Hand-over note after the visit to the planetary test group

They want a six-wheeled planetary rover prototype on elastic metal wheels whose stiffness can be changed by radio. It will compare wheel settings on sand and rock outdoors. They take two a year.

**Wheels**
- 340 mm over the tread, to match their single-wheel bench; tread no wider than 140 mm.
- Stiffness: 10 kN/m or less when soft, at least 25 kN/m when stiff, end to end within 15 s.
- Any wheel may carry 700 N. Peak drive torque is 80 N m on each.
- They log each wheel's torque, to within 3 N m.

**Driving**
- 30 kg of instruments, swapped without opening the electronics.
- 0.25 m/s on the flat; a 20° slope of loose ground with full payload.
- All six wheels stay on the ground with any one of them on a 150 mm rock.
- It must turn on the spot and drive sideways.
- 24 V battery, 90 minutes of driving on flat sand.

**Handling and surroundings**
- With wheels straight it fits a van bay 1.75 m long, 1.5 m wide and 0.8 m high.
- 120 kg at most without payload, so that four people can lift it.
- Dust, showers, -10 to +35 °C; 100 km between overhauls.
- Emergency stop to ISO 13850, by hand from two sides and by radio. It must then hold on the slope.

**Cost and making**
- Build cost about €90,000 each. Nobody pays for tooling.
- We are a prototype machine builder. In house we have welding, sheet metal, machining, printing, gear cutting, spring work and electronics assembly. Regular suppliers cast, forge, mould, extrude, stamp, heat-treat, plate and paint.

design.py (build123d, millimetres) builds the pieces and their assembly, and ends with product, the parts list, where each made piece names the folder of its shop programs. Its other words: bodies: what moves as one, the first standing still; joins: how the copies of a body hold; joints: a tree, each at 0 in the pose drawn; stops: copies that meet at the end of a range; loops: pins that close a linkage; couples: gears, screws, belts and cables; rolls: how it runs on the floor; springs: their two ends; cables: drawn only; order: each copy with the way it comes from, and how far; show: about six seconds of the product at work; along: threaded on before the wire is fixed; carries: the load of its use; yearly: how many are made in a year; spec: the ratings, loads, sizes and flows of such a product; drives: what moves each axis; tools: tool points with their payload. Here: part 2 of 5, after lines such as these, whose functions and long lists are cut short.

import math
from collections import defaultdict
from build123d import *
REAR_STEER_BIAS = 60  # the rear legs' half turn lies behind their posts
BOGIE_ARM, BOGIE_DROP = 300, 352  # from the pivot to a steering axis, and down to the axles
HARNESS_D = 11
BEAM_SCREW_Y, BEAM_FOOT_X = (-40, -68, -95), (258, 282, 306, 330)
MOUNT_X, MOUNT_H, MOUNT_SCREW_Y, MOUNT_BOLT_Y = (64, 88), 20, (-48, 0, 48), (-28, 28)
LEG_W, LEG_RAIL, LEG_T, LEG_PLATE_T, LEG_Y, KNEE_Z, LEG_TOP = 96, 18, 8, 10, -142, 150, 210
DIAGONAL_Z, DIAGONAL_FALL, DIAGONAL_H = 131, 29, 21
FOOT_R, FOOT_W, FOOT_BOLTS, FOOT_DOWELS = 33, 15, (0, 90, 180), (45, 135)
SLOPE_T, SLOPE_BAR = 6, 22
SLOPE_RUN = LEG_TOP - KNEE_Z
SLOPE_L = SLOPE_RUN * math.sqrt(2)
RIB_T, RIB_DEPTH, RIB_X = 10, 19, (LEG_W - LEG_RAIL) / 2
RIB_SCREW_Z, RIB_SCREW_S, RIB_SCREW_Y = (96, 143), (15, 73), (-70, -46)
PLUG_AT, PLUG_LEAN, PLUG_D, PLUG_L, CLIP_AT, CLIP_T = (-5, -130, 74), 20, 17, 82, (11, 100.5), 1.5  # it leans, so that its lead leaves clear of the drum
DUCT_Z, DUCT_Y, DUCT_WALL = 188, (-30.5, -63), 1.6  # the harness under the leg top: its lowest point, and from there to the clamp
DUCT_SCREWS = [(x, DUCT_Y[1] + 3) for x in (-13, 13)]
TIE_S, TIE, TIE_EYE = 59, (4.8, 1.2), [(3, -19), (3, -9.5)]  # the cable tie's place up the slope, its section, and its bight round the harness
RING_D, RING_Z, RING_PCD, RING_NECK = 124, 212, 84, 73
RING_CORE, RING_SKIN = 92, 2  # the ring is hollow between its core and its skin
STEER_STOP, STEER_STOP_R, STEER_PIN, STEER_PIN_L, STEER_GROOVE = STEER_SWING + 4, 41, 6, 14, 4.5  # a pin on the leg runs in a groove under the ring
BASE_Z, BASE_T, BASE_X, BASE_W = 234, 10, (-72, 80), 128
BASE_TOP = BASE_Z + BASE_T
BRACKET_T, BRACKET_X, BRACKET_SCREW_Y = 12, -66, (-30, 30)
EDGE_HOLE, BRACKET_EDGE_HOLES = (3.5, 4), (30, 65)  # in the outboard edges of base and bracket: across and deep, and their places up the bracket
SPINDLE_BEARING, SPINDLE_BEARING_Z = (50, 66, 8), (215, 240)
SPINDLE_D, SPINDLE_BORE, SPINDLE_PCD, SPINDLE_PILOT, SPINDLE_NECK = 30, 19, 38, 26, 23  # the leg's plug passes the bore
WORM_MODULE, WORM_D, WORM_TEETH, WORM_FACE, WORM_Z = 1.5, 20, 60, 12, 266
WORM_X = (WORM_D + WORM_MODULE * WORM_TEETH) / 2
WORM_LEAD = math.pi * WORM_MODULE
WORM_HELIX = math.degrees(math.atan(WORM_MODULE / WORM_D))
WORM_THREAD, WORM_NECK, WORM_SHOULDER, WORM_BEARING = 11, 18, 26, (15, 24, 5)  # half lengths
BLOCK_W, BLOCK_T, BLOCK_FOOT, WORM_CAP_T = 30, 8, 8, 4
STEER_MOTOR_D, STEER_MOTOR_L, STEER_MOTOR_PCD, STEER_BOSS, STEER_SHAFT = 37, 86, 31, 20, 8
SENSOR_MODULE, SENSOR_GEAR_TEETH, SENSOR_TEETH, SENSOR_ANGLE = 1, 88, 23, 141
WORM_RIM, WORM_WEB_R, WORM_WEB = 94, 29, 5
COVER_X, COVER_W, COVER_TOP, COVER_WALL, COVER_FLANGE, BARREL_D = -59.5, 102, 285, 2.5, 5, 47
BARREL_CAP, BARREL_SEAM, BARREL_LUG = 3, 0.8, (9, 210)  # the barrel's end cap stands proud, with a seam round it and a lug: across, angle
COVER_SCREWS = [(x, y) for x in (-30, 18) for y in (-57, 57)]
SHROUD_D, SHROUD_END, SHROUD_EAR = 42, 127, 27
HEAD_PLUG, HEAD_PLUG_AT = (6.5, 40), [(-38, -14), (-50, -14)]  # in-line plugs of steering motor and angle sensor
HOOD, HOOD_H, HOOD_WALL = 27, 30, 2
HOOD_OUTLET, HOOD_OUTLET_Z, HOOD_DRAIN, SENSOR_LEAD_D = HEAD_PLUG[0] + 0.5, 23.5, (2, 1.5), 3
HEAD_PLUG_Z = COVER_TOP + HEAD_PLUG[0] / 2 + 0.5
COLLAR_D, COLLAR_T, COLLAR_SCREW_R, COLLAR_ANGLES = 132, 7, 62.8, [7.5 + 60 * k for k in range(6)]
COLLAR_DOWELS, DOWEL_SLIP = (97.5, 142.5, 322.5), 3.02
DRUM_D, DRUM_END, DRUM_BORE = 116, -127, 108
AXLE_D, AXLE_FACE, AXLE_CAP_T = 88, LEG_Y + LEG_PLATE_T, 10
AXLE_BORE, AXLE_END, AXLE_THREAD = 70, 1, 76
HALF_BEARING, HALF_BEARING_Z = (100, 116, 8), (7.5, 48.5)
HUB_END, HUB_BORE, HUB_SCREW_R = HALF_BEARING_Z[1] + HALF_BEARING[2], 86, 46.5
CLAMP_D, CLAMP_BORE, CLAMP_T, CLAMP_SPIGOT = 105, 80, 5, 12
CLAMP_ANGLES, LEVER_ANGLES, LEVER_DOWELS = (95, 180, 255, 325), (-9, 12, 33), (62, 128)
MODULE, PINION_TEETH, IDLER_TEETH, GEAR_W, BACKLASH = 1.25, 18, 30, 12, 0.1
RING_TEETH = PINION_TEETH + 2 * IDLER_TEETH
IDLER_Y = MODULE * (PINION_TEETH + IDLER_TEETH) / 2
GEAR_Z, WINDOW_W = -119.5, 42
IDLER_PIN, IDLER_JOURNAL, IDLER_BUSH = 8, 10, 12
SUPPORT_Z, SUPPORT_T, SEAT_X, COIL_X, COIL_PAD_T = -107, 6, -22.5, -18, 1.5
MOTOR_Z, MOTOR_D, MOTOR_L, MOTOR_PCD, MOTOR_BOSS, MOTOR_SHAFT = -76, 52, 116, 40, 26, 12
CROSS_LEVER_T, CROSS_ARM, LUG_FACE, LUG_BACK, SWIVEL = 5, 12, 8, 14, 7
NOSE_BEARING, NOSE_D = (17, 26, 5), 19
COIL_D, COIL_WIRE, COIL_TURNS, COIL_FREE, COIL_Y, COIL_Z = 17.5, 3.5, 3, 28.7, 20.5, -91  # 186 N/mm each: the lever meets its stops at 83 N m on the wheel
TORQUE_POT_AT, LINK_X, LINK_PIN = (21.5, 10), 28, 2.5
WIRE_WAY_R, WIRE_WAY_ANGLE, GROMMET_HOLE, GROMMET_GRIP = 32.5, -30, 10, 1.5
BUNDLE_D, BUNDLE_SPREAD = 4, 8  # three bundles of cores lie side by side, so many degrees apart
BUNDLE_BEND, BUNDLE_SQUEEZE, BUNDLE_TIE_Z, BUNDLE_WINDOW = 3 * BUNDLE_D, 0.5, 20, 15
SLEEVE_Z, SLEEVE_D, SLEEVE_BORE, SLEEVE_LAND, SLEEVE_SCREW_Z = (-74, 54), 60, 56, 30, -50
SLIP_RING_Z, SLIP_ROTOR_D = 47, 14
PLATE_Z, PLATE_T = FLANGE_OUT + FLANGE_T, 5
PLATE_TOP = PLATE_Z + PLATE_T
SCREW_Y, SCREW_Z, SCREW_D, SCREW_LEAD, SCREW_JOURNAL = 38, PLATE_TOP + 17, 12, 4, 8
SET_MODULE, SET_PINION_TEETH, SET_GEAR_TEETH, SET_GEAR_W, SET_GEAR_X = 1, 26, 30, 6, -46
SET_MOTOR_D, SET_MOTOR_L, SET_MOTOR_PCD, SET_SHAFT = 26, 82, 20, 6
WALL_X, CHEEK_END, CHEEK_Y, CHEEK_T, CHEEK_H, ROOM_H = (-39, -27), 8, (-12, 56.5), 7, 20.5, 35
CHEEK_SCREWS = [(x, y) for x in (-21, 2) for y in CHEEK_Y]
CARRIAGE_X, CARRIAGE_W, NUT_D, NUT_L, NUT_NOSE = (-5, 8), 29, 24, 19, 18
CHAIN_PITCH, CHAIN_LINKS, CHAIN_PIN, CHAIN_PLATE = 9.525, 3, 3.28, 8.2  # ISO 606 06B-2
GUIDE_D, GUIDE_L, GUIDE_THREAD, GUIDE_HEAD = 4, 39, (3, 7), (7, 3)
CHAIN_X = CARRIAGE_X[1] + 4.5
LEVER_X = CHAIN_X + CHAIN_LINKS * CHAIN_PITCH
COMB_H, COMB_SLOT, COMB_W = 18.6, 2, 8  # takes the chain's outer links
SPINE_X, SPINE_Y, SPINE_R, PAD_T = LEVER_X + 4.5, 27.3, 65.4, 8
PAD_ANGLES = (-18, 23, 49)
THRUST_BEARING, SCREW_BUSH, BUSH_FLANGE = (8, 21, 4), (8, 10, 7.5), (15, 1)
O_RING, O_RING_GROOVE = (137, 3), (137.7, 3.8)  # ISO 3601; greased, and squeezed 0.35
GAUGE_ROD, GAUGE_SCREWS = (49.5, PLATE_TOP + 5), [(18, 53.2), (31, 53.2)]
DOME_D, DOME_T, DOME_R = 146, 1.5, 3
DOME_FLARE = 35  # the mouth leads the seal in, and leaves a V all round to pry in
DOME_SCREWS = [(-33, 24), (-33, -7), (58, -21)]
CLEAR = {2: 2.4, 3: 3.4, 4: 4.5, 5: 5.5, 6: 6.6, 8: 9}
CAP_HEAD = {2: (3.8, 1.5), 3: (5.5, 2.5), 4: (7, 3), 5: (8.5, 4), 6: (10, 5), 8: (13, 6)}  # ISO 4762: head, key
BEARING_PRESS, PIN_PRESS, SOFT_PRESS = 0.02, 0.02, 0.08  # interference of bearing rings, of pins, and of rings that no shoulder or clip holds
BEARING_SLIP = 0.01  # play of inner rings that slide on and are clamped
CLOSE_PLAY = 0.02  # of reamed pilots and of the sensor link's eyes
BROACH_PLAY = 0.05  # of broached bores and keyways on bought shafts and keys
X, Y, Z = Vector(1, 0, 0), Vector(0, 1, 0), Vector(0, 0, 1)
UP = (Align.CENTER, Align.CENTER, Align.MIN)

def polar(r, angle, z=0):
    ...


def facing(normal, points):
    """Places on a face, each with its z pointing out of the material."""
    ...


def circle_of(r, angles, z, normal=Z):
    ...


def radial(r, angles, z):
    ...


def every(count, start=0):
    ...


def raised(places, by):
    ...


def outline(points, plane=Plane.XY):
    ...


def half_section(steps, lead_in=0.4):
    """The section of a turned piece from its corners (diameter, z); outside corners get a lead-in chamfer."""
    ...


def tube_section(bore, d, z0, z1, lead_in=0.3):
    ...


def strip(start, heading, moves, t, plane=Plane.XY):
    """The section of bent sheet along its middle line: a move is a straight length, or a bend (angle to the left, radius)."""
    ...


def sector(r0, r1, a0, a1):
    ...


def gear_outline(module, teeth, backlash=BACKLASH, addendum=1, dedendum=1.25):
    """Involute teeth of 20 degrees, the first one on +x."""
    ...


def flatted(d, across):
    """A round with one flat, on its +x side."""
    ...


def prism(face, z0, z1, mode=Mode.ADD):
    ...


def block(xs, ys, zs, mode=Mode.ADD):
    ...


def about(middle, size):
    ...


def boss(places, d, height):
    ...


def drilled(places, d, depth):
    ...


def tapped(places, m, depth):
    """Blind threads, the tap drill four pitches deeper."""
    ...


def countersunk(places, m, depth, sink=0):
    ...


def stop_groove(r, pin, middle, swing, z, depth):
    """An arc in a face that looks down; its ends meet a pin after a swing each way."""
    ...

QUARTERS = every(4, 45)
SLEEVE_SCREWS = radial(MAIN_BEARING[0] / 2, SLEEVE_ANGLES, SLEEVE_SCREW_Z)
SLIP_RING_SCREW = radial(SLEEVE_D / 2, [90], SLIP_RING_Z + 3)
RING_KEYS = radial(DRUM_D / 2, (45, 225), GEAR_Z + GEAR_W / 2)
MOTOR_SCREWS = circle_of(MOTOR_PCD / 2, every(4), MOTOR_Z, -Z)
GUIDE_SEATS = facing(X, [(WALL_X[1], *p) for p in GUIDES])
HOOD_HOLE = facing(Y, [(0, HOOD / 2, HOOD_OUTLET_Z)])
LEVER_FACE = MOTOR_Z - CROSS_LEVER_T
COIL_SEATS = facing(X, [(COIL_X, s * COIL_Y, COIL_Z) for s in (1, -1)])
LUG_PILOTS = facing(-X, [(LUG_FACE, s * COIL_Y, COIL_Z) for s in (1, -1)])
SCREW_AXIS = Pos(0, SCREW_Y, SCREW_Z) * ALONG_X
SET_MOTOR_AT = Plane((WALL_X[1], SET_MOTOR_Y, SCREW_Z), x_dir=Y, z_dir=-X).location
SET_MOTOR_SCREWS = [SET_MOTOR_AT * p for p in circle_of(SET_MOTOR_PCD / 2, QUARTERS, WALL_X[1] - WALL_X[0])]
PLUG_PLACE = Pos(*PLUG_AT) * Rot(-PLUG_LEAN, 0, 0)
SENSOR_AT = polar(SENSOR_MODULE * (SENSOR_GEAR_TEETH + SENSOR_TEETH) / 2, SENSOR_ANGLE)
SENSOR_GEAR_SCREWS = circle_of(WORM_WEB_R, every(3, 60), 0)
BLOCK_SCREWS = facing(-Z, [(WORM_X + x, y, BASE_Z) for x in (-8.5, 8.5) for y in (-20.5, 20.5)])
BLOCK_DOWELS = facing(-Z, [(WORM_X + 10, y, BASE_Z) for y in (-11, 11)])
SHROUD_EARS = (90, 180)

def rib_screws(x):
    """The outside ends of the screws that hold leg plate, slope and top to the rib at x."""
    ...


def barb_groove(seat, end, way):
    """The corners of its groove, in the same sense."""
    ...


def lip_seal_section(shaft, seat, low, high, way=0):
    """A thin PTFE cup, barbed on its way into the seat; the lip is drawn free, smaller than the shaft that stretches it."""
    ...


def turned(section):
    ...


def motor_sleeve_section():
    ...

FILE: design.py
def make_motor_sleeve():
    """The motor's heat sink. Grease of 1 W/(m K) is pressed in through the screw holes until it fills the gap between the two plain bearings, and the
    lands go into the axle wet with it. It lets the motor swivel, and passes its 50 W at rated torque with 1 K; the whole way to the air takes 55 K."""
    groove = SLEEVE_D / 2 + 7.2
    with BuildPart() as sleeve:
        revolve(motor_sleeve_section(), Axis.Z)
        drilled(SLEEVE_SCREWS, 4, 14)
        ends = about(WIRE_WAY_ANGLE, 2 * BUNDLE_SPREAD)
        prism(sector(*about(groove, 14), *ends), SLEEVE_Z[0], SLEEVE_Z[0] + SLEEVE_LAND, Mode.SUBTRACT)  # the bundles' way
        drilled(circle_of(groove, ends, SLEEVE_Z[0], -Z), 14, SLEEVE_LAND)
        drilled(radial(SLEEVE_D / 2, [WIRE_WAY_ANGLE], SLIP_RING_Z - BUNDLE_WINDOW / 2), BUNDLE_WINDOW, 5)
        drilled(SLIP_RING_SCREW, CLEAR[3], 4)
    return sleeve.part


def make_gear_support():
    """A part-round plate in the axle's windows, with the seat of the reaction springs and the cross lever's stops."""
    top = SUPPORT_Z + SUPPORT_T
    gap = [CROSS_ARM / 2 / math.cos(math.radians(SWIVEL)) + x * math.tan(math.radians(SWIVEL)) for x in (15, 40)]
    with BuildPart() as support:
        with BuildSketch(Plane.XY.offset(SUPPORT_Z)):
            Circle(AXLE_D / 2 - 0.5)
            Rectangle(WINDOW_W - 0.1, AXLE_D, mode=Mode.INTERSECT)
            Circle(AXLE_BORE / 2 - 0.05)
            with GridLocations(51.4, 60.6, 2, 2):  # reliefs for the windows' edges
                Circle(5.5, mode=Mode.SUBTRACT)
            with Locations(polar(WIRE_WAY_R + 3, WIRE_WAY_ANGLE)):
                Circle(8.5, mode=Mode.SUBTRACT)
        extrude(amount=SUPPORT_T)
        with BuildSketch(Plane.XY.offset(top)):
            Circle(AXLE_BORE / 2 - 0.05)
            with Locations((SEAT_X, 0)):
                Rectangle(20, 50, align=(Align.MAX, Align.CENTER), mode=Mode.INTERSECT)
        extrude(amount=MOTOR_Z - 0.5 - top)
        prism(outline([(-15, gap[0]), (-40, gap[1]), (-40, -gap[1]), (-15, -gap[0])]), LEVER_FACE - 0.5, MOTOR_Z, Mode.SUBTRACT)
        drilled([Pos(0, 0, top)], NOSE_BEARING[1] - BEARING_PRESS, NOSE_BEARING[2])
        drilled([Pos(0, 0, top)], NOSE_BEARING[1] - 2.5, SUPPORT_T)
        drilled([Pos(0, s * IDLER_Y, top) for s in (1, -1)], IDLER_PIN, SUPPORT_T)
        drilled([Pos(*TORQUE_POT_AT, top)], 6, SUPPORT_T)
        drilled(COIL_SEATS, 5, 16)
    return support.part


def make_cross_lever():
    """Its nose runs in a ball bearing beside the springs, which keeps nine tenths of their push off the plain bearings."""
    shoulder = SUPPORT_Z + SUPPORT_T
    with BuildPart() as lever:
        with BuildSketch(Plane.XY.offset(LEVER_FACE)) as cross:
            Circle(21)
            Rectangle(32, CROSS_ARM, align=(Align.MAX, Align.CENTER))
            SlotOverall(63, CROSS_ARM)  # the link's arm is rounded, clear of the bundles
            Rectangle(2 * LUG_BACK, 58)
            fillet([v for v in cross.vertices() if abs(math.hypot(v.X, v.Y) - 21) < 0.01], 5.2)
        extrude(amount=CROSS_LEVER_T)
        prism(disc(NOSE_D), shoulder, LEVER_FACE)
        prism(disc(NOSE_BEARING[0] - BEARING_SLIP), shoulder - NOSE_BEARING[2], shoulder)
        chamfer(lever.edges().group_by(Axis.Z)[0], 0.25)
        drilled([Pos(0, 0, MOTOR_Z)], MOTOR_SHAFT + 1, MOTOR_Z - SUPPORT_Z)
        drilled([Pos(0, 0, MOTOR_Z)], MOTOR_BOSS + 0.1, 2.2)
        for s in (1, -1):
            block((LUG_FACE, LUG_BACK), about(s * COIL_Y, 12), (shoulder + 0.3, LEVER_FACE))  # the springs' lugs
        drilled(LUG_PILOTS, 5, 6)
        countersunk(raised(MOTOR_SCREWS, CROSS_LEVER_T), 4, CROSS_LEVER_T)
        drilled([Pos(LINK_X, 0, MOTOR_Z)], LINK_PIN - PIN_PRESS, CROSS_LEVER_T)
    return lever.part


def make_reaction_spring():
    return turned(tube_section(COIL_D - 2 * COIL_WIRE, COIL_D, 0, LUG_FACE - COIL_X, 0))


def spring_pad_section():
    pilot, rim = COIL_D - 2 * COIL_WIRE - 0.2, COIL_D - 2
    return half_section([(0, -COIL_PAD_T), (rim, -COIL_PAD_T), (rim, 0), (pilot, 0), (pilot, 3), (0, 3)])


def make_spring_pad():
    """The springs go in slack; once the cartridge is fixed in the axle, a set screw behind each pad preloads them and sets the sensor's zero."""
    with BuildPart() as pad:
        revolve(spring_pad_section(), Axis.Z)
        drilled([Pos()], 5.1, COIL_PAD_T)
    return pad.part


def make_sensor_link():
    """Its reamed eyes lose 0.04 of the 3.4 that it travels: 1 N m at the wheel."""
    with BuildPart() as link:
        with BuildSketch():
            SlotCenterToCenter(TORQUE_POT_AT[1], 5, rotation=90)
        extrude(amount=1)
        drilled([Pos(0, y, 1) for y in about(0, TORQUE_POT_AT[1])], LINK_PIN + CLOSE_PLAY, 1)
    return link.part


SENSOR_LEVER_T = 6


def make_sensor_lever():
    arm, heel, t = LINK_X - TORQUE_POT_AT[0], 2, SENSOR_LEVER_T
    with BuildPart() as lever:
        with BuildSketch():
            with Locations(((arm - heel) / 2, 0)):
                SlotCenterToCenter(arm + heel, 6)
        extrude(amount=t)
        drilled([Pos(0, 0, t)], DOWEL_SLIP, t)
        drilled([Pos(arm, 0, t)], LINK_PIN - PIN_PRESS, t)
        drilled(radial(heel + 3, [180], t / 2), 2, heel + 3)
    return lever.part


def spur_gear(module, teeth, width, bore, backlash=BACKLASH):
    with BuildPart() as gear:
        prism(gear_outline(module, teeth, backlash), 0, width)
        prism(bore, 0, width, Mode.SUBTRACT)
    return gear.part


def disc(d):
    return Face(Wire.make_circle(d / 2))


def shaft_bore(d):
    """For a shaft with a flat 1 deep."""
    return flatted(d + BROACH_PLAY, d + BROACH_PLAY - 1)


def make_drive_pinion():
    return spur_gear(MODULE, PINION_TEETH, GEAR_W, shaft_bore(MOTOR_SHAFT))


def make_idler_gear():
    with BuildPart() as gear:
        add(spur_gear(MODULE, IDLER_TEETH, GEAR_W, disc(IDLER_BUSH)))
        drilled(circle_of(11, every(8), GEAR_W), 5.5, GEAR_W)
    return gear.part


def ring_gear_gaps():
    return Rot(0, 0, 180 / RING_TEETH) * gear_outline(MODULE, RING_TEETH, -BACKLASH, 1.25, 0.9)


def ring_gear_section(bore):
    return tube_section(bore, DRUM_BORE + 0.04, GEAR_Z - 0.5, SUPPORT_Z)


def make_ring_gear():
    with BuildPart() as gear:
        revolve(ring_gear_section(0), Axis.Z)
        prism(ring_gear_gaps(), GEAR_Z - 0.5, SUPPORT_Z, Mode.SUBTRACT)
        drilled(RING_KEYS, 4.2, 6)
    return gear.part


def idler_pin_section():
    end, journal, length = IDLER_PIN - 0.02, IDLER_JOURNAL - 0.05, GEAR_W + 1
    return half_section([(0, -6), (end, -6), (end, 0), (journal, 0), (journal, length), (end, length), (end, length + 5.5), (0, length + 5.5)], 0.3)


def make_idler_pin():
    return turned(idler_pin_section())


def gear_motor_case(d, length, boss_d, shaft, screws, m):
    """A round gear motor, its face on z = 0 and its body below; a groove marks the gearhead's end."""
    seam = -0.55 * length
    with BuildPart() as case:
        revolve(half_section([(0, -length), (d, -length), (d, seam - 1), (d - 1, seam - 1), (d - 1, seam), (d, seam), (d, 0), (boss_d, 0), (boss_d, 2),
                              (shaft + 0.1, 2), (shaft + 0.1, -12), (0, -12)], 0), Axis.Z)
        drilled(screws, m, 8)
    return case.part


def gear_motor_shaft(d, length, flat):
    with BuildPart() as shaft:
        revolve(tube_section(0, d, -11.8, length), Axis.Z)
        block((d / 2 - 1, d), about(0, d), (length - flat, length), Mode.SUBTRACT)
    return shaft.part


DRIVE_MOTOR_HOLES = circle_of(MOTOR_PCD / 2, every(4), 0)
SET_MOTOR_HOLES = circle_of(SET_MOTOR_PCD / 2, QUARTERS, 0)
STEER_MOTOR_HOLES = circle_of(STEER_MOTOR_PCD / 2, QUARTERS, 0)


def make_drive_motor():
    return gear_motor_case(MOTOR_D, MOTOR_L, MOTOR_BOSS, MOTOR_SHAFT, DRIVE_MOTOR_HOLES, 4)


def make_drive_motor_shaft():
    return gear_motor_shaft(MOTOR_SHAFT, MOTOR_Z - GEAR_Z, GEAR_W)


def potentiometer_case(d, depth, bush, bush_l, shaft):
    return turned(half_section([(0, -depth), (d, -depth), (d, 0), (bush, 0), (bush, bush_l), (shaft + 0.1, bush_l), (shaft + 0.1, -4), (0, -4)], 0))


def make_torque_sensor():
    return potentiometer_case(13, 9, 6, 8, 3)


def make_torque_sensor_shaft():
    return turned(tube_section(0, 3, -3.8, LEVER_FACE - 1.3 - SUPPORT_Z))


SLIP_RING_HOLE = [Pos(0, 0, -SLIP_RING_Z) * p for p in raised(SLIP_RING_SCREW, (SLEEVE_BORE - SLEEVE_D) / 2)]


def make_slip_ring():
    with BuildPart() as case:
        revolve(half_section([(0, 0), (SLEEVE_BORE, 0), (SLEEVE_BORE, 7), (SLEEVE_D, 7), (SLEEVE_D, 12), (SLIP_ROTOR_D + 0.2, 12), (SLIP_ROTOR_D + 0.2, 2), (0, 2)]), Axis.Z)
        drilled(SLIP_RING_HOLE, 3, 5)
    return case.part


def make_slip_ring_rotor():
    with BuildPart() as rotor:
        revolve(tube_section(0, SLIP_ROTOR_D, 2.2, PLATE_TOP - SLIP_RING_Z), Axis.Z)
        block((SLIP_ROTOR_D / 2 - 2, SLIP_ROTOR_D), about(0, SLIP_ROTOR_D), (PLATE_Z - SLIP_RING_Z, 30), Mode.SUBTRACT)
    return rotor.part


# ======== Stiffness drive


def make_mechanism_plate():
    with BuildPart() as plate:
        with BuildSketch(Plane.XY.offset(PLATE_Z)):
            Circle(DOME_D / 2 - DOME_T - 0.4)
        extrude(amount=PLATE_T)
        revolve(tube_section(O_RING_GROOVE[0], DOME_D, PLATE_Z, PLATE_Z + O_RING_GROOVE[1], 0), Axis.Z, mode=Mode.SUBTRACT)
        for y in CHEEK_Y:
            block((CHEEK_END, CHEEK_END + 5.5), about(y, CHEEK_T), (PLATE_TOP, PLATE_TOP + 3))  # takes the chain's pull from the screw frame
        with BuildSketch(Plane.XY.offset(PLATE_Z)):
            add(sector(54, HALF_BEARING[1] / 2 - 0.05, 96, 312))  # pilot in the hub
        extrude(amount=-3)
        with BuildSketch(Plane.XY.offset(PLATE_Z)) as openings:
            add(sector(37.5, 55, -26, 56))
            add(sector(50, SPINE_R + 0.6, 14, 56))  # the preload lever's opening
            add(sector(22, 48, 218, 258))
            add(sector(22, 48, 268, 308))
            fillet(openings.vertices(), 3.2)
        extrude(amount=PLATE_T, mode=Mode.SUBTRACT)
        with BuildSketch(Plane.XY.offset(PLATE_Z)) as key:
            add(flatted(SLIP_ROTOR_D + 0.8, SLIP_ROTOR_D - 1.5))  # drives the slip ring
            fillet(key.vertices(), 1.6)
        extrude(amount=PLATE_T, mode=Mode.SUBTRACT)
        countersunk(circle_of(COLLAR_SCREW_R, COLLAR_ANGLES, PLATE_TOP), 3, PLATE_T)
        drilled(circle_of(COLLAR_SCREW_R, COLLAR_DOWELS, PLATE_TOP), DOWEL_SLIP, PLATE_T)
        for points, m in ((CHEEK_SCREWS, 4), (GAUGE_SCREWS, 2), (DOME_SCREWS[2:], 3)):
            drilled([Pos(*p, PLATE_TOP) for p in points], m, PLATE_T + 3)
    return plate.part


PAD_Z = HUB_END + CLAMP_T


def make_preload_lever():
    """A ring that clamps the twist bearings on the driven hub half; its pad stands through the mechanism plate, with a post that takes the chain."""
    bore, rim, top = CLAMP_BORE / 2 + 0.5, CLAMP_D / 2 + 0.5, SCREW_Z + COMB_H / 2
    post, (first, step, last) = (PAD_Z + PAD_T, top), PAD_ANGLES
    with BuildPart() as lever:
        block((SPINE_X, SPINE_R), (SPINE_Y, SPINE_R), post)
        block((LEVER_X - 4, SPINE_X), about(SCREW_Y, COMB_W), post)
        fillet([e for e in lever.edges().filter_by(Axis.Z) if math.hypot(e.center().X - SPINE_X, e.center().Y - SCREW_Y) < COMB_W], 5.2)
        with BuildSketch(Plane.XY.offset(PAD_Z + 1)) as pad:
            add(sector(bore, rim, first, last))
            add(sector(bore, SPINE_R + 1, step, last))
            fillet([v for v in pad.vertices() if (Vector(v) - polar(rim, step)).length < 0.01], 5.2)
        extrude(amount=PAD_T - 1)
        Cylinder(SPINE_R, 4 * top, mode=Mode.INTERSECT)
        prism(sector(bore, rim, first, last), PAD_Z, PAD_Z + 1)
        revolve(tube_section(CLAMP_BORE, CLAMP_D, HUB_END, PAD_Z, 0), Axis.Z)
        revolve(tube_section(CLAMP_BORE, HUB_BORE - 0.2, HUB_END - CLAMP_SPIGOT, HUB_END, 0), Axis.Z)
        for zs in (about(SCREW_Z, COMB_SLOT), (top - COMB_H - 3, top - COMB_H)):
            block((0, SPINE_X), (0, SPINE_R), zs, Mode.SUBTRACT)
        drilled([Pos(LEVER_X, SCREW_Y, top)], 3.5, COMB_H)
        drilled(circle_of(HUB_SCREW_R, LEVER_ANGLES, PAD_Z + PAD_T), CLEAR[4], PAD_T + CLAMP_T)
        drilled(circle_of(HUB_SCREW_R, LEVER_ANGLES, PAD_Z + PAD_T), 7.4, 4)
        countersunk(circle_of(HUB_SCREW_R, CLAMP_ANGLES, PAD_Z), 4, CLAMP_T)
        drilled(circle_of(HUB_SCREW_R, LEVER_DOWELS, PAD_Z), 4.2, CLAMP_T)
    return lever.part


def make_screw_frame():
    ys = (CHEEK_Y[0] - CHEEK_T / 2, CHEEK_Y[1] + CHEEK_T / 2)
    with BuildPart() as frame:
        block((WALL_X[0], CHEEK_END), ys, (PLATE_TOP, PLATE_TOP + CHEEK_H))
        block(WALL_X, ys, (PLATE_TOP, PLATE_TOP + ROOM_H))
        chamfer(frame.edges().filter_by(Axis.Z).group_by(Axis.X)[0].sort_by(Axis.Y)[-1], 7)
        with BuildSketch(Plane.XY.offset(PLATE_TOP)):
            with Locations((WALL_X[1] + 30, sum(CHEEK_Y) / 2)):
                RectangleRounded(60, CHEEK_Y[1] - CHEEK_Y[0] - CHEEK_T, 5.2)
        extrude(amount=CHEEK_H, mode=Mode.SUBTRACT)
        back = SCREW_AXIS * Pos(0, 0, WALL_X[0]) * Rot(180, 0, 0)
        drilled([back], THRUST_BEARING[1] + 0.5, THRUST_BEARING[2] - 1)
        drilled([back], SCREW_BUSH[1], 12)
        drilled([SCREW_AXIS * Pos(0, 0, WALL_X[1])], BUSH_FLANGE[0] + 0.5, BUSH_FLANGE[1])
        drilled(GUIDE_SEATS, GUIDE_THREAD[0], 12)
        drilled([SET_MOTOR_AT * Pos(0, 0, 12)], 12.1, 12)
        countersunk(SET_MOTOR_SCREWS, 3, 12)
        drilled([Pos(*p, PLATE_TOP + CHEEK_H) for p in CHEEK_SCREWS], CLEAR[4], CHEEK_H)
        tapped([Pos(*p, PLATE_TOP + ROOM_H) for p in DOME_SCREWS[:2]], 3, 6)
    return frame.part


def make_carriage():
    with BuildPart() as carriage:
        block(CARRIAGE_X, about(SCREW_Y, CARRIAGE_W), (PLATE_TOP + 0.1, PLATE_TOP + ROOM_H - 1))
        with BuildSketch(Plane((CARRIAGE_X[1], SCREW_Y, SCREW_Z))) as comb:
            Rectangle(1, CARRIAGE_W, align=(Align.MAX, Align.CENTER))
            Rectangle(CHAIN_X + 4 - CARRIAGE_X[1], COMB_W, align=(Align.MIN, Align.CENTER))
            fillet([v for v in comb.vertices() if math.hypot(v.X, v.Y) < COMB_W], 5.2)
        extrude(amount=COMB_H / 2, both=True)
        block((CARRIAGE_X[1], CHAIN_X + 4), about(SCREW_Y, CARRIAGE_W), about(SCREW_Z, COMB_SLOT), Mode.SUBTRACT)
        nose = facing(-X, [(CARRIAGE_X[0], SCREW_Y, SCREW_Z)])
        drilled(nose, NUT_NOSE, 6.5)
        drilled(nose, NUT_NOSE - 1, 8.5)
        drilled([Pos(CHAIN_X, SCREW_Y, SCREW_Z + COMB_H / 2)], 3.4, COMB_H)
        tapped(facing(X, [(CARRIAGE_X[1], *GAUGE_ROD)]), 2, 5)
        drilled(raised(GUIDE_SEATS, GUIDE_L), GUIDE_D + 0.2, GUIDE_L)
    return carriage.part


def make_guide_screw():
    """Two guide the carriage, and their heads stop it at the soft end, in line with the ball screw: 2.6 kN each with the motor stalled."""
    (m, thread), (head, height) = GUIDE_THREAD, GUIDE_HEAD
    return socket_screw([(m, 0), (GUIDE_D, 0), (GUIDE_D, GUIDE_L), (head, GUIDE_L), (head, GUIDE_L + height)], CAP_HEAD[m][1], m, thread)


def make_screw_bush():
    """Its flange takes the screw's thrust when the carriage is on its soft stop: 85 MPa with the motor stalled."""
    (bore, _, length), (d, t) = SCREW_BUSH, BUSH_FLANGE
    with BuildPart() as bush:
        add(make_bush(*SCREW_BUSH))
        revolve(tube_section(bore + 1, d, length - t, length, 0), Axis.Z)
    return bush.part


def make_stiffness_pinion():
    return spur_gear(SET_MODULE, SET_PINION_TEETH, SET_GEAR_W, shaft_bore(SET_SHAFT))


def make_screw_gear():
    return spur_gear(SET_MODULE, SET_GEAR_TEETH, SET_GEAR_W, shaft_bore(SCREW_JOURNAL))


DOME_H = PLATE_T + ROOM_H - 0.3
DOME_WALL = DOME_H - DOME_R - 2 * DOME_T * math.sin(math.radians(DOME_FLARE))


def make_mechanism_cover():
    """Its inside floor lies on z = 0, the wall rises from it."""
    inside = DOME_D / 2 - DOME_T
    with BuildPart() as cover:
        revolve(strip((0, -DOME_T / 2), 0, [inside - DOME_R, (90, DOME_R + DOME_T / 2), DOME_WALL, (-DOME_FLARE, 1.5 * DOME_T)], DOME_T, Plane.XZ), Axis.Z)
        drilled([Pos(x, -y) for x, y in DOME_SCREWS], CLEAR[3], DOME_T)
    return cover.part


def make_stiffness_motor():
    return gear_motor_case(SET_MOTOR_D, SET_MOTOR_L, 12, SET_SHAFT, SET_MOTOR_HOLES, 3)


def make_stiffness_motor_shaft():
    return gear_motor_shaft(SET_SHAFT, WALL_X[1] - SET_GEAR_X, SET_GEAR_W)


SCREW_END, SCREW_SHOULDER, SCREW_TIP, THRUST_X = SET_GEAR_X - 9.5, WALL_X[1] + 0.1, CARRIAGE_X[0] + 5, SET_GEAR_X + SET_GEAR_W


def make_ball_screw():
    with BuildPart() as screw:
        revolve(half_section([(0, SCREW_END), (SCREW_JOURNAL, SCREW_END), (SCREW_JOURNAL, SCREW_SHOULDER), (SCREW_D, SCREW_SHOULDER), (SCREW_D, SCREW_TIP), (0, SCREW_TIP)], 0), Axis.Z)
        block(about(SCREW_JOURNAL / 2, 2), about(0, SCREW_JOURNAL), (SCREW_END, THRUST_X), Mode.SUBTRACT)
    return screw.part


def make_ball_nut():
    face, bore = CARRIAGE_X[0], SCREW_D + 0.1
    return turned(half_section([(bore, face - NUT_L), (NUT_D, face - NUT_L), (NUT_D, face), (NUT_NOSE, face), (NUT_NOSE, face + 6), (bore, face + 6)], 0))


def make_thrust_bearing_cage():
    # As one with its housing washer
    bore, d, height = THRUST_BEARING
    return turned(tube_section(bore + 0.1, d, THRUST_X + 1.05, THRUST_X + height, 0))


def make_thrust_bearing_washer():
    return turned(tube_section(*THRUST_BEARING[:2], THRUST_X, THRUST_X + 1, 0))


def make_cover_seal():
    with BuildPart() as seal:
        Torus(sum(O_RING) / 2, O_RING[1] / 2)
    return seal.part


def make_roller_chain():
    """Outer, inner and outer link of duplex chain along +x from its first pin."""
    pins = [k * CHAIN_PITCH for k in range(CHAIN_LINKS + 1)]
    outer, inner = [(-10.5, -9.45), (-0.8, 0.8), (9.45, 10.5)], [(-9.3, -8), (-2.25, -1), (1, 2.25), (8, 9.3)]
    with BuildPart() as chain:
        boss([Pos(x, 0, -11.9) for x in pins], CHAIN_PIN, 23.8)
        boss([Pos(x, 0, z) for x in pins[1:3] for z in (-8, 2.25)], 6.35, 5.75)
        for x, plates in zip(pins, (outer, inner, outer)):
            for low, high in plates:
                with BuildSketch(Plane.XY.offset(low)):
                    with Locations((x + CHAIN_PITCH / 2, 0)):
                        SlotCenterToCenter(CHAIN_PITCH, CHAIN_PLATE)
                extrude(amount=high - low)
    return chain.part


def make_travel_sensor():
    with BuildPart() as sensor:
        block((14, 34), (47, 55.5), (PLATE_TOP, PLATE_TOP + 8))
        drilled(facing(-X, [(14, *GAUGE_ROD)]), 2.1, 17)
        drilled([Pos(*p, PLATE_TOP + 8) for p in GAUGE_SCREWS], CLEAR[2], 8)
    return sensor.part


def make_travel_sensor_rod():
    return turned(tube_section(0, 2, CARRIAGE_X[1] - 4, 26, 0))


# ======== Leg


def make_leg_plate():
    """Its outer face lies on z = 0, the axle at the origin."""
    outer, inner, foot = LEG_W / 2, LEG_W / 2 - LEG_RAIL, FOOT_R + FOOT_W / 2
    with BuildPart() as leg:
        with BuildSketch() as ladder:
            Polygon((inner, 0), (foot, 0), (foot, 14), (outer, 32), (outer, KNEE_Z), (inner, KNEE_Z), align=None)
            with Locations((FOOT_R, 0)):
                Circle(FOOT_W / 2)
            mirror(about=Plane.YZ)
            add(sector(FOOT_R - FOOT_W / 2, foot, 0, 180))
            low = DIAGONAL_Z - DIAGONAL_FALL
            Polygon((-inner, DIAGONAL_Z), (-inner, DIAGONAL_Z - DIAGONAL_H), (inner, low - DIAGONAL_H), (inner, low), align=None)
        extrude(amount=LEG_PLATE_T, dir=-Z)
        fillet([e for e in leg.edges().filter_by(Axis.Z) if abs(abs(e.center().X) - inner) < 0.01 and 20 < e.center().Y < KNEE_Z - 1], 3.2)
        drilled(circle_of(FOOT_R, FOOT_BOLTS, 0), CLEAR[5], LEG_PLATE_T)
        drilled(circle_of(FOOT_R, FOOT_DOWELS, 0), 5, LEG_PLATE_T)
        drilled([Pos(s * RIB_X, z) for s in (1, -1) for z in RIB_SCREW_Z], CLEAR[4], LEG_PLATE_T)
        drilled([Pos(*CLIP_AT)], 3, LEG_PLATE_T)
    return leg.part


SLOPE_LAND = 0.4


def make_leg_slope():
    """Its outer face lies on z = 0, the knee on the x axis; both ends are mitred."""
    a, b = SLOPE_LAND, SLOPE_L - SLOPE_LAND
    with BuildPart() as slope:
        extrude(outline([(a, 0), (a, -a), (SLOPE_T, -SLOPE_T), (SLOPE_L - SLOPE_T, -SLOPE_T), (b, -a), (b, 0)], Plane.YZ), LEG_W / 2, both=True)
        with BuildSketch():
            RectangleRounded(LEG_W - 2 * LEG_RAIL, 2 * (SLOPE_L - SLOPE_BAR), 3.2)
        extrude(amount=-SLOPE_T, mode=Mode.SUBTRACT)
        drilled([Pos(side * RIB_X, s) for side in (1, -1) for s in RIB_SCREW_S], CLEAR[4], SLOPE_T)
    return slope.part

def make_leg_top():
    with BuildPart() as top:
        with BuildSketch():
            Rectangle(LEG_W, -LEG_Y - SLOPE_RUN, align=(Align.CENTER, Align.MAX))
            Circle(LEG_W / 2)
        extrude(amount=-LEG_T)
        drilled([Pos()], SPINDLE_PILOT + 0.1, LEG_T)
        drilled(circle_of(STEER_STOP_R, [90 + s * REAR_STEER_BIAS for s in (-1, 0, 1)], 0), STEER_PIN - PIN_PRESS, LEG_T)
        drilled([Pos(*p) for p in DUCT_SCREWS], 4, LEG_T)
        drilled(circle_of(SPINDLE_PCD / 2, every(6), 0), CLEAR[5], LEG_T)
        countersunk([Pos(s * RIB_X, y) for s in (1, -1) for y in RIB_SCREW_Y], 4, LEG_T)
    return top.part


RIB_AT = Plane.YZ.location


def make_leg_rib():
    """Lies behind a rail and joins plate, slope and top."""
    back, under, slant = LEG_Y + LEG_PLATE_T, LEG_TOP - LEG_T, SLOPE_T * math.sqrt(2)
    knee, shoulder, corner = KNEE_Z + LEG_PLATE_T - slant, LEG_Y + SLOPE_RUN - LEG_T + slant, RIB_DEPTH * math.tan(math.pi / 8)
    low, end = RIB_SCREW_Z[0] - 9, RIB_SCREW_Y[1] + 9
    with BuildPart() as rib:
        prism(outline([(back, low), (back + RIB_DEPTH, low), (back + RIB_DEPTH, knee - corner), (shoulder + corner, under - RIB_DEPTH), (end, under - RIB_DEPTH),
                       (end, under), (shoulder, under), (back, knee)]), -RIB_T / 2, RIB_T / 2)
        fillet([e for e in rib.edges().filter_by(Axis.Z) if back < e.center().X < end and low < e.center().Y < under], 12)
        for places, t in zip(rib_screws(0), (LEG_PLATE_T, SLOPE_T, LEG_T)):
            tapped([RIB_AT.inverse() * p for p in raised(places, -t)], 4, 8.6 if t == LEG_T else 7)
    return rib.part


def make_leg_connector():
    """A mated pair of round plugs, the upper one with a boot."""
    d, end = PLUG_D, PLUG_L
    return turned(half_section([(0, 0), (13, 0), (15, 3), (15, 12), (d, 12), (d, 42), (15, 42), (15, 45), (d + 1, 45), (d + 1, 58), (15, 58), (15, 61), (d, 61), (d, 70), (12, end), (0, end)], 0))


def make_connector_clip():
    """A springy C that grips the plug, on a foot behind the diagonal."""
    back, (x, z) = LEG_Y + LEG_PLATE_T, CLIP_AT
    with BuildPart() as clip:
        block((PLUG_AT[0] - 5, x + 5), (back, back + CLIP_T), (z - 4, z + 17))
        for web in about(PLUG_AT[0], 10 - CLIP_T):
            block(about(web, CLIP_T), (back, back + 9), (z + 6, z + 15))
        with BuildSketch(Plane(PLUG_PLACE).offset(30)):
            Circle(PLUG_D / 2 - 0.1 + CLIP_T)
            Rectangle(PLUG_D - 3, PLUG_D, align=(Align.CENTER, Align.MIN), mode=Mode.SUBTRACT)
        extrude(amount=11)
        drilled(raised([PLUG_PLACE], PLUG_L), PLUG_D - 0.2, PLUG_L)
        drilled(facing(Y, [(x, back + CLIP_T, z)]), CLEAR[3], CLIP_T)
    return clip.part


def make_cable_tie():
    """Round a rail of the slope, its rib and the harness."""
    with BuildPart() as tie:
        with BuildSketch(Plane.XZ) as band:
            Polygon((-LEG_W / 2, 0), (-LEG_W / 2, -SLOPE_T), (-RIB_X - RIB_T / 2, -SLOPE_T - RIB_DEPTH), (RIB_T / 2 - RIB_X, -SLOPE_T - RIB_DEPTH), *TIE_EYE, (LEG_RAIL - LEG_W / 2, 0), align=None)
            fillet(band.vertices().group_by(Axis.X)[-1], HARNESS_D / 2)
            inside = band.sketch_local
            offset(amount=TIE[1])
            add(inside, mode=Mode.SUBTRACT)
        extrude(amount=TIE[0] / 2, both=True)
    return tie.part


def make_cable_duct():
    """A trough under the leg top, between harness and tread; its ramp clamps the harness against the leg top."""
    under, (low, clamp), inside = LEG_TOP - LEG_T, DUCT_Y, HARNESS_D + 1
    bed, grip = DUCT_Z - inside / 2, under - HARNESS_D + 0.5
    floor = [(10, bed), (low - 8, bed), (clamp + 2, grip), (clamp - 2, grip)]
    skin = [(y, z - DUCT_WALL) for y, z in reversed(floor)]
    with BuildPart() as duct:
        extrude(outline([(10, under - 6), (low, under - 6), (low - 8, under), (clamp - 2, under), *skin], Plane.YZ), inside / 2 + DUCT_WALL, both=True)
        block(about(0, 36), about(DUCT_SCREWS[0][1], 10), (under - 3, under))
        extrude(outline([(10, under), (clamp - 2, under), *reversed(floor)], Plane.YZ), inside / 2, both=True, mode=Mode.SUBTRACT)
        drilled([Pos(*p, under) for p in DUCT_SCREWS], CLEAR[4], 3)
    return duct.part


# ======== Steering


def steering_base(back):
    with BuildPart() as base:
        block((back, BASE_X[1]), about(0, BASE_W), (BASE_Z, BASE_TOP))
        fillet(base.edges().filter_by(Axis.Z).group_by(Axis.X)[-1], 8)
        drilled([Pos(0, 0, BASE_TOP)], RING_NECK + 0.05, BASE_T)
        countersunk(circle_of(RING_PCD / 2, every(6), BASE_TOP), 4, BASE_T)
        countersunk(BLOCK_SCREWS, 4, BASE_T)
        drilled(BLOCK_DOWELS, 4 - PIN_PRESS, BASE_T)
        drilled([Pos(*p, BASE_TOP) for p in COVER_SCREWS], 3, BASE_T)
    return base.part


def base_edge_hole(side):
    drilled(facing(Y * side, [(0, side * BASE_W / 2, BASE_Z + BASE_T / 2)]), *EDGE_HOLE)


def side_steering_base(hand):
    """Screwed to the bracket, and along its inboard edge to the bogie's foot."""
    with BuildPart() as base:
        add(steering_base(BASE_X[0]))
        drilled([Pos(BRACKET_X, y, BASE_TOP) for y in BRACKET_SCREW_Y], CLEAR[6], BASE_T)
        tapped(facing(Y * hand, [(x - BOGIE_ARM, hand * BASE_W / 2, BASE_Z + BASE_T / 2) for x in BEAM_FOOT_X]), 5, 11)
        base_edge_hole(-hand)
    return base.part


def make_right_steering_base():
    return side_steering_base(1)


def make_left_steering_base():
    return side_steering_base(-1)


MOUNT_MID = sum(MOUNT_X) / 2


def make_rear_steering_base():
    with BuildPart() as base:
        add(steering_base(-MOUNT_X[1]))
        drilled([Pos(-MOUNT_MID, y, BASE_TOP) for y in MOUNT_SCREW_Y], CLEAR[6], BASE_T)
        for side in (1, -1):
            base_edge_hole(side)
    return base.part


def steering_ring_section():
    seat, low, high = SPINDLE_BEARING[1] - BEARING_PRESS, SPINDLE_BEARING_Z[0] + SPINDLE_BEARING[2], SPINDLE_BEARING_Z[1]
    groove = [(seat, SPINDLE_BEARING_Z[0]), *reversed(barb_groove(seat, SPINDLE_BEARING_Z[0], 1))]
    neck = [(RING_NECK, BASE_Z), (RING_NECK, high + SPINDLE_BEARING[2]), (seat, high + SPINDLE_BEARING[2])]
    return half_section([(seat, RING_Z), (RING_D, RING_Z), (RING_D, BASE_Z), *neck, (seat, high), (61, high), (61, low), (seat, low), *groove])


def make_steering_ring():
    with BuildPart() as ring:
        revolve(steering_ring_section(), Axis.Z)
        revolve(tube_section(RING_CORE, RING_D - 2 * RING_SKIN, RING_Z + RING_SKIN, BASE_Z, 0), Axis.Z, mode=Mode.SUBTRACT)
        tapped(circle_of(RING_PCD / 2, every(6), BASE_Z), 4, 11)
        for half_turn in (Rot(0, 0, a) for a in (0, 180)):
            drilled([half_turn * p for p in raised(BLOCK_SCREWS[:2], BASE_Z - RING_Z)], 9.5, RING_SKIN)  # the way to the worm block's screws
        stop_groove(STEER_STOP_R, STEER_PIN, 90, STEER_STOP, RING_Z, STEER_GROOVE)
    return ring.part


WHEEL_HUB_D, WHEEL_HUB_Z = 42, (SPINDLE_BEARING_Z[1] + SPINDLE_BEARING[2], WORM_Z + WORM_FACE / 2)
SPINDLE_THREAD_Z = (WHEEL_HUB_Z[1] - 0.5, WHEEL_HUB_Z[1] + 8)
SPINDLE_KEY, KEY_DEPTH, SPINDLE_NUT = (8, 7, 20), 4, (45, 7)  # DIN 6885 A and DIN 981 KM6
KEY_AT = Plane((SPINDLE_D / 2 - KEY_DEPTH, 0, WHEEL_HUB_Z[0] + SPINDLE_KEY[2] / 2 + 0.2), x_dir=Z, z_dir=X).location


def steering_spindle_section():
    seat, pilot, top = SPINDLE_BEARING[0] - BEARING_SLIP, LEG_TOP - 3, SPINDLE_BEARING_Z[1] + SPINDLE_BEARING[2] - 0.5
    (low, high), shaft = SPINDLE_THREAD_Z, SPINDLE_D - 0.04
    waist = [(seat, 228), (38, 228), (38, SPINDLE_BEARING_Z[1] - 1), (seat, SPINDLE_BEARING_Z[1] - 1)]
    return half_section([(SPINDLE_BORE, pilot), (SPINDLE_PILOT, pilot), (SPINDLE_PILOT, LEG_TOP), (55, LEG_TOP), (55, SPINDLE_BEARING_Z[0]), (seat, SPINDLE_BEARING_Z[0]),
                         *waist, (seat, top), (shaft, top), (shaft, low - 2.5), (27.6, low - 2.5), (27.6, low), (SPINDLE_D, low), (SPINDLE_D, high), (SPINDLE_NECK, high),
                         (SPINDLE_NECK, COVER_TOP + 1), (SPINDLE_BORE, COVER_TOP + 1)])


def make_steering_spindle():
    with BuildPart() as spindle:
        revolve(steering_spindle_section(), Axis.Z)
        tapped(circle_of(SPINDLE_PCD / 2, every(6), LEG_TOP, -Z), 5, 13)
        add(KEY_AT * make_spindle_key(), mode=Mode.SUBTRACT)
    return spindle.part


def make_spindle_key():
    width, height, length = SPINDLE_KEY
    with BuildPart() as key:
        with BuildSketch():
            SlotOverall(length, width)
        extrude(amount=height)
    return key.part


def make_felt_ring():
    """Drawn free; the cover squeezes it onto the spindle's shoulder."""
    return turned(tube_section(SPINDLE_NECK - 1, 29, 0, 3.5, 0))


def spindle_spacer_section():
    """Between the inner rings: it takes the nut's pull, and is faced to give the bearings their preload. Its belt centres it in the ring."""
    bore, low, high = SPINDLE_BEARING[0] + 0.6, SPINDLE_BEARING_Z[0] + SPINDLE_BEARING[2], SPINDLE_BEARING_Z[1]
    belt = about((low + high) / 2, 6)
    return half_section([(bore, low), (55, low), (55, belt[0]), (60.6, belt[0]), (60.6, belt[1]), (55, belt[1]), (55, high), (bore, high)])


def make_spindle_spacer():
    return turned(spindle_spacer_section())


def spindle_seal_section():
    return lip_seal_section(55, SPINDLE_BEARING[1] - BEARING_PRESS, RING_Z, SPINDLE_BEARING_Z[0] - 0.1, 1)


def make_spindle_seal():
    return turned(spindle_seal_section())


KEYWAY_W, KEYWAY_TO = SPINDLE_KEY[0] + BROACH_PLAY, SPINDLE_D / 2 + 3.3
WORM_WHEEL_SPAN = [z - WORM_Z for z in WHEEL_HUB_Z]


def make_worm_wheel():
    twist = math.degrees(WORM_FACE / 2 * math.tan(math.radians(WORM_HELIX)) / (WORM_MODULE * WORM_TEETH / 2))
    teeth = gear_outline(WORM_MODULE, WORM_TEETH, 0.15, (WORM_RIM / WORM_MODULE - WORM_TEETH) / 2)
    (low, high), recess = WORM_WHEEL_SPAN, 77
    with BuildPart() as wheel:
        loft([Pos(0, 0, s * high) * Rot(0, 0, s * twist) * teeth for s in (-1, 1)], ruled=True)  # the flanks run straight, only the throat wraps the worm
        Torus(WORM_X, WORM_D / 2 - WORM_MODULE, rotation=(0, 0, 180 / WORM_TEETH), mode=Mode.SUBTRACT)
        drilled([Pos(0, 0, high)], recess, WORM_FACE)
        revolve(half_section([(SPINDLE_D, low), (55, low), (55, low + 3), (WHEEL_HUB_D, low + 3), (WHEEL_HUB_D, high - WORM_WEB), (recess + 2, high - WORM_WEB), (recess + 2, high), (SPINDLE_D, high)]), Axis.Z)
        block((0, KEYWAY_TO), about(0, KEYWAY_W), WORM_WHEEL_SPAN, Mode.SUBTRACT)
        drilled(circle_of(WORM_WEB_R, every(6, 30), high), 14, WORM_WEB)
        drilled(raised(SENSOR_GEAR_SCREWS, high), 4, WORM_WEB)
    return wheel.part


WORM_TIP, WORM_ROOT = WORM_D + 2 * WORM_MODULE, WORM_D - 2.5 * WORM_MODULE
WORM_FLOOR = WORM_LEAD / 2 + BACKLASH - 2.5 * WORM_MODULE * math.tan(math.radians(20))  # the groove's width at its root
WORM_SET_Z = (WORM_NECK + WORM_SHOULDER) / 2


def worm_section():
    journal, end = WORM_BEARING[0], WORM_SHOULDER + WORM_BEARING[2]
    half = [(WORM_TIP, WORM_THREAD), (15.6, WORM_THREAD), (15.6, WORM_NECK), (17.6, WORM_NECK), (17.6, WORM_SHOULDER), (journal, WORM_SHOULDER), (journal, end), (STEER_SHAFT + 0.02, end)]
    return half_section(half + [(d, -z) for d, z in reversed(half)], 0.3)


def make_worm():
    flare = (WORM_TIP + 0.4 - WORM_ROOT) / 2 * math.tan(math.radians(20))
    groove = outline([(WORM_ROOT / 2, -WORM_FLOOR / 2), (WORM_TIP / 2 + 0.2, -WORM_FLOOR / 2 - flare), (WORM_TIP / 2 + 0.2, WORM_FLOOR / 2 + flare), (WORM_ROOT / 2, WORM_FLOOR / 2)], Plane.XZ)
    turn = Solid.sweep(groove, Wire([Edge.make_helix(WORM_LEAD, WORM_LEAD, WORM_D / 2)]), is_frenet=True)
    with BuildPart() as worm:
        revolve(Rot(0, 0, 90) * worm_section(), Axis.Z)
        for k in range(-3, 3):
            add(Pos(0, 0, k * WORM_LEAD) * turn, mode=Mode.SUBTRACT)
        drilled(radial(9, [0], WORM_SET_Z), 4, 7)
    return worm.part


BLOCK_END = WORM_SHOULDER + BLOCK_T
MOTOR_SEAT, TAIL_SEAT = (Plane((0, s * BLOCK_END, 0), x_dir=X, z_dir=Y * s).location for s in (1, -1))


def make_worm_block():
    """A yoke about the worm's axis, y, with both bearing seats and the motor's pilot in line; the worm goes in through the tail seat."""
    foot, seat = BASE_TOP - WORM_Z, WORM_BEARING[1] - BEARING_PRESS
    under = Pos(-WORM_X, 0, foot - BASE_Z)
    with BuildPart() as yoke:
        block(about(0, BLOCK_W), about(0, 2 * BLOCK_END), (foot, BLOCK_W / 2 - 1))
        block(about(0, BLOCK_W), about(0, 2 * WORM_SHOULDER), (foot + BLOCK_FOOT, BLOCK_W), Mode.SUBTRACT)
        drilled([TAIL_SEAT], seat, BLOCK_END + WORM_SHOULDER + WORM_BEARING[2])
        drilled([MOTOR_SEAT], STEER_BOSS + CLOSE_PLAY, BLOCK_T)
        drilled([MOTOR_SEAT * p for p in STEER_MOTOR_HOLES], CLEAR[3], BLOCK_T)
        drilled([TAIL_SEAT * p for p in STEER_MOTOR_HOLES], 3, BLOCK_T)
        drilled([under * p for p in BLOCK_SCREWS], 4, BLOCK_FOOT)
        drilled([Rot(0, 0, a) * under * p for p in BLOCK_DOWELS for a in (0, 180)], 4 + PIN_PRESS, BLOCK_FOOT)  # a pair for each hand
    return yoke.part


def make_worm_cap():
    """Its spigot is faced to take up the bearings' end play."""
    with BuildPart() as cap:
        with BuildSketch():
            RectangleRounded(BLOCK_W, BLOCK_W, 3)
        extrude(amount=WORM_CAP_T)
        revolve(tube_section(20.5, WORM_BEARING[1] - 0.2, WORM_BEARING[2] - BLOCK_T, 0, 0), Axis.Z)
        drilled(raised(STEER_MOTOR_HOLES, WORM_CAP_T), CLEAR[3], WORM_CAP_T)
    return cap.part


def make_steering_motor():
    return gear_motor_case(STEER_MOTOR_D, STEER_MOTOR_L, STEER_BOSS, STEER_SHAFT, STEER_MOTOR_HOLES, 3)


def make_steering_motor_shaft():
    return gear_motor_shaft(STEER_SHAFT, 20, 15)


def cover_body(inset):
    """The gear case with its worm barrel, or the room inside it."""
    half = COVER_W / 2 - inset
    with BuildPart() as body:
        block((COVER_X + inset, WORM_X), (-half, half), (BASE_TOP, COVER_TOP - inset))
        fillet(body.edges().filter_by(Axis.Z).group_by(Axis.X)[0], 10 - inset)
        with BuildSketch(Plane.XZ.offset(-half)):
            with Locations((WORM_X, WORM_Z)):
                Circle(BARREL_D / 2 - inset)
                Rectangle(BARREL_D - 6 - 2 * inset, WORM_Z - BASE_TOP, align=(Align.CENTER, Align.MAX))
        extrude(amount=2 * half + BARREL_CAP)
    return body.part


def steering_cover(hand):
    wall = COVER_W / 2
    ears = facing(Y, [(WORM_X + p.X, wall, WORM_Z + p.Y) for p in (polar(SHROUD_EAR, a) for a in SHROUD_EARS)])
    with BuildPart() as cover:
        with BuildSketch(Plane.XY.offset(COVER_TOP)):  # the top's rim
            with Locations(((COVER_X - 2.5 + WORM_X) / 2, 0)):
                RectangleRounded(WORM_X - COVER_X + 2.5, COVER_W + 5, 12.5)
            with Locations((0, wall)):
                Rectangle(WORM_X, 5, align=Align.MIN, mode=Mode.SUBTRACT)
            with Locations((COVER_X, 0)):
                Rectangle(5, BASE_W, align=(Align.MAX, Align.CENTER), mode=Mode.SUBTRACT)
        extrude(amount=-4)
        add(cover_body(0))
        end = Plane.XZ.offset(wall).location * Pos(WORM_X, WORM_Z)
        with BuildSketch(Plane(end).offset(BARREL_CAP)):
            Circle(BARREL_D / 2 - 2.5)
            Circle(BARREL_D / 2 - 2.5 - BARREL_SEAM, mode=Mode.SUBTRACT)
        extrude(amount=-BARREL_SEAM, mode=Mode.SUBTRACT)
        boss([end * Pos(polar(BARREL_D / 2, BARREL_LUG[1]))], BARREL_LUG[0], BARREL_CAP + 1)
        with BuildSketch(Plane.XY.offset(BASE_TOP)):
            with Locations(((COVER_X + BASE_X[1]) / 2, 0)):
                RectangleRounded(BASE_X[1] - COVER_X, BASE_W - 4, 8)
        extrude(amount=COVER_FLANGE)
        add(cover_body(COVER_WALL), mode=Mode.SUBTRACT)
        split(bisect_by=Plane.XY.offset(BASE_TOP))
        boss(raised(ears, -9), 9, 9)
        for x, y in HEAD_PLUG_AT:  # saddles of the plugs
            block(about(x, HEAD_PLUG[0] + 2.5), about(y, 14), (COVER_TOP, HEAD_PLUG_Z + 1.8))
            for d, length in ((HEAD_PLUG[0] + 0.1, 10.2), (HEAD_PLUG[0] - 0.9, 14)):
                drilled(facing(Y, [(x, y + length / 2, HEAD_PLUG_Z)]), d, length)
        with BuildSketch(Plane.XZ.offset(-BASE_W / 2)):  # drops over the motor
            with Locations((WORM_X, WORM_Z)):
                Circle(STEER_MOTOR_D / 2 + 0.5)
                Rectangle(STEER_MOTOR_D + 1, WORM_Z - BASE_TOP, align=(Align.CENTER, Align.MAX))
        extrude(amount=BASE_W / 2 - WORM_SHOULDER - BLOCK_T + 1, mode=Mode.SUBTRACT)
        drilled(ears, 2.3, 8)
        drilled([Pos(0, 0, COVER_TOP)], SPINDLE_NECK + 1, COVER_WALL)
        drilled([Pos(SENSOR_AT + Z * COVER_TOP)], 10.3, COVER_WALL)
        drilled([Pos(*p, BASE_TOP + COVER_FLANGE) for p in COVER_SCREWS], CLEAR[3], COVER_FLANGE)
        if hand < 0:
            mirror(about=Plane.YZ, mode=Mode.REPLACE)
    return cover.part


def make_right_steering_cover():
    return steering_cover(1)


def make_left_steering_cover():
    return steering_cover(-1)


SHROUD_L = SHROUD_END - COVER_W / 2
SHROUD_OUTLET = radial(SHROUD_D / 2 + 1, [135], SHROUD_L - 5.7)


def motor_shroud(down):
    """down: the angle of the skirt that shuts the cover's slot."""
    bore, band = STEER_MOTOR_D + 1, SHROUD_D + 1.5
    with BuildPart() as shroud:
        with BuildSketch():
            for angle in SHROUD_EARS:
                with Locations(polar(SHROUD_EAR - 4, angle)):
                    SlotCenterToCenter(8, 9, rotation=angle)
            Rectangle(WORM_Z - BASE_TOP, bore - 0.6, rotation=down, align=(Align.MIN, Align.CENTER))
            Rectangle(WORM_Z - BASE_TOP - COVER_FLANGE - 0.3, band - 1, rotation=down, align=(Align.MIN, Align.CENTER))
        extrude(amount=3)
        revolve(half_section([(0, 0), (band, 0), (band, 3), (SHROUD_D, 3), (SHROUD_D, 48), (band, 48), (band, 54), (SHROUD_D, 54), (SHROUD_D, SHROUD_L), (0, SHROUD_L)], 1), Axis.Z)
        drilled(facing(-Z, [(0, 0, 0)]), bore, SHROUD_L - 2)
        drilled(circle_of(SHROUD_EAR, SHROUD_EARS, 3), 3.2, 3)
        drilled(SHROUD_OUTLET, HEAD_PLUG[0] + 0.5, 5)  # passes the plug, and is then shut with silicone
    return shroud.part


def make_right_motor_shroud():
    return motor_shroud(0)


def make_left_motor_shroud():
    return motor_shroud(270)


def make_sensor_hood():
    """A grommet seals its lead; a notch in each side of its foot lets condensation out."""
    with BuildPart() as hood:
        with BuildSketch():
            RectangleRounded(HOOD, HOOD, 3)
        extrude(amount=HOOD_H)
        with BuildSketch():
            RectangleRounded(HOOD - 2 * HOOD_WALL, HOOD - 2 * HOOD_WALL, 2)
        extrude(amount=HOOD_H - HOOD_WALL, mode=Mode.SUBTRACT)
        drilled(HOOD_HOLE, HOOD_OUTLET, HOOD_WALL)
        Box(HOOD, *HOOD_DRAIN, align=UP, mode=Mode.SUBTRACT)
    return hood.part


def make_head_plug():
    """A mated pair of small round plugs."""
    d, length = HEAD_PLUG
    half = [(d, 5), (d - 1, 5), (d - 1, 7.5), (d, 7.5), (d, 14), (d - 2, length / 2), (0, length / 2)]
    return turned(half_section(half + [(size, -z) for size, z in reversed(half)], 0))


def make_angle_sensor():
    return potentiometer_case(22, 19, 10, 7, 6)


SENSOR_PINION_Z, SENSOR_PINION_W, SENSOR_HUB, SENSOR_HUB_L, SENSOR_BACKLASH = WHEEL_HUB_Z[1] + 1, 4, 14, 6, 0.15
SENSOR_SET = radial(SENSOR_HUB / 2, [20], -SENSOR_HUB_L / 2)


def make_angle_sensor_shaft():
    return turned(tube_section(0, 6, -3.8, COVER_TOP - SENSOR_PINION_Z + SENSOR_HUB_L))


def sensor_pinion_section(d):
    bore, w, end = 6.02, SENSOR_PINION_W, -SENSOR_HUB_L
    return half_section([(bore, end), (SENSOR_HUB, end), (SENSOR_HUB, 0), (d, 0), (d, w), (bore, w)], 0)


def sensor_gear_section(d):
    bore, w = SPINDLE_NUT[0] + 2, SENSOR_PINION_W
    return half_section([(bore, -1), (74, -1), (74, 0), (d, 0), (d, w), (bore, w)], 0)


def make_sensor_gear():
    """Rides on the worm wheel and carries no load, so the angle is read off teeth that don't wear."""
    with BuildPart() as gear:
        add(spur_gear(SENSOR_MODULE, SENSOR_GEAR_TEETH, SENSOR_PINION_W, disc(76), SENSOR_BACKLASH))
        revolve(sensor_gear_section(78), Axis.Z)
        countersunk(raised(SENSOR_GEAR_SCREWS, SENSOR_PINION_W), 4, SENSOR_PINION_W + 1)
    return gear.part


def make_sensor_pinion():
    with BuildPart() as pinion:
        add(spur_gear(SENSOR_MODULE, SENSOR_TEETH, SENSOR_PINION_W, disc(SENSOR_HUB - 1), SENSOR_BACKLASH))
        revolve(sensor_pinion_section(SENSOR_HUB + 1), Axis.Z)
        drilled(SENSOR_SET, 3, SENSOR_HUB / 2)
    return pinion.part


BRACKET_HOLES = [(x, y) for y, xs in ((26, range(-36, 37, 18)), (44, range(-27, 28, 18)), (62, range(-18, 37, 18)), (80, range(-9, 28, 18)), (98, [6])) for x in xs]
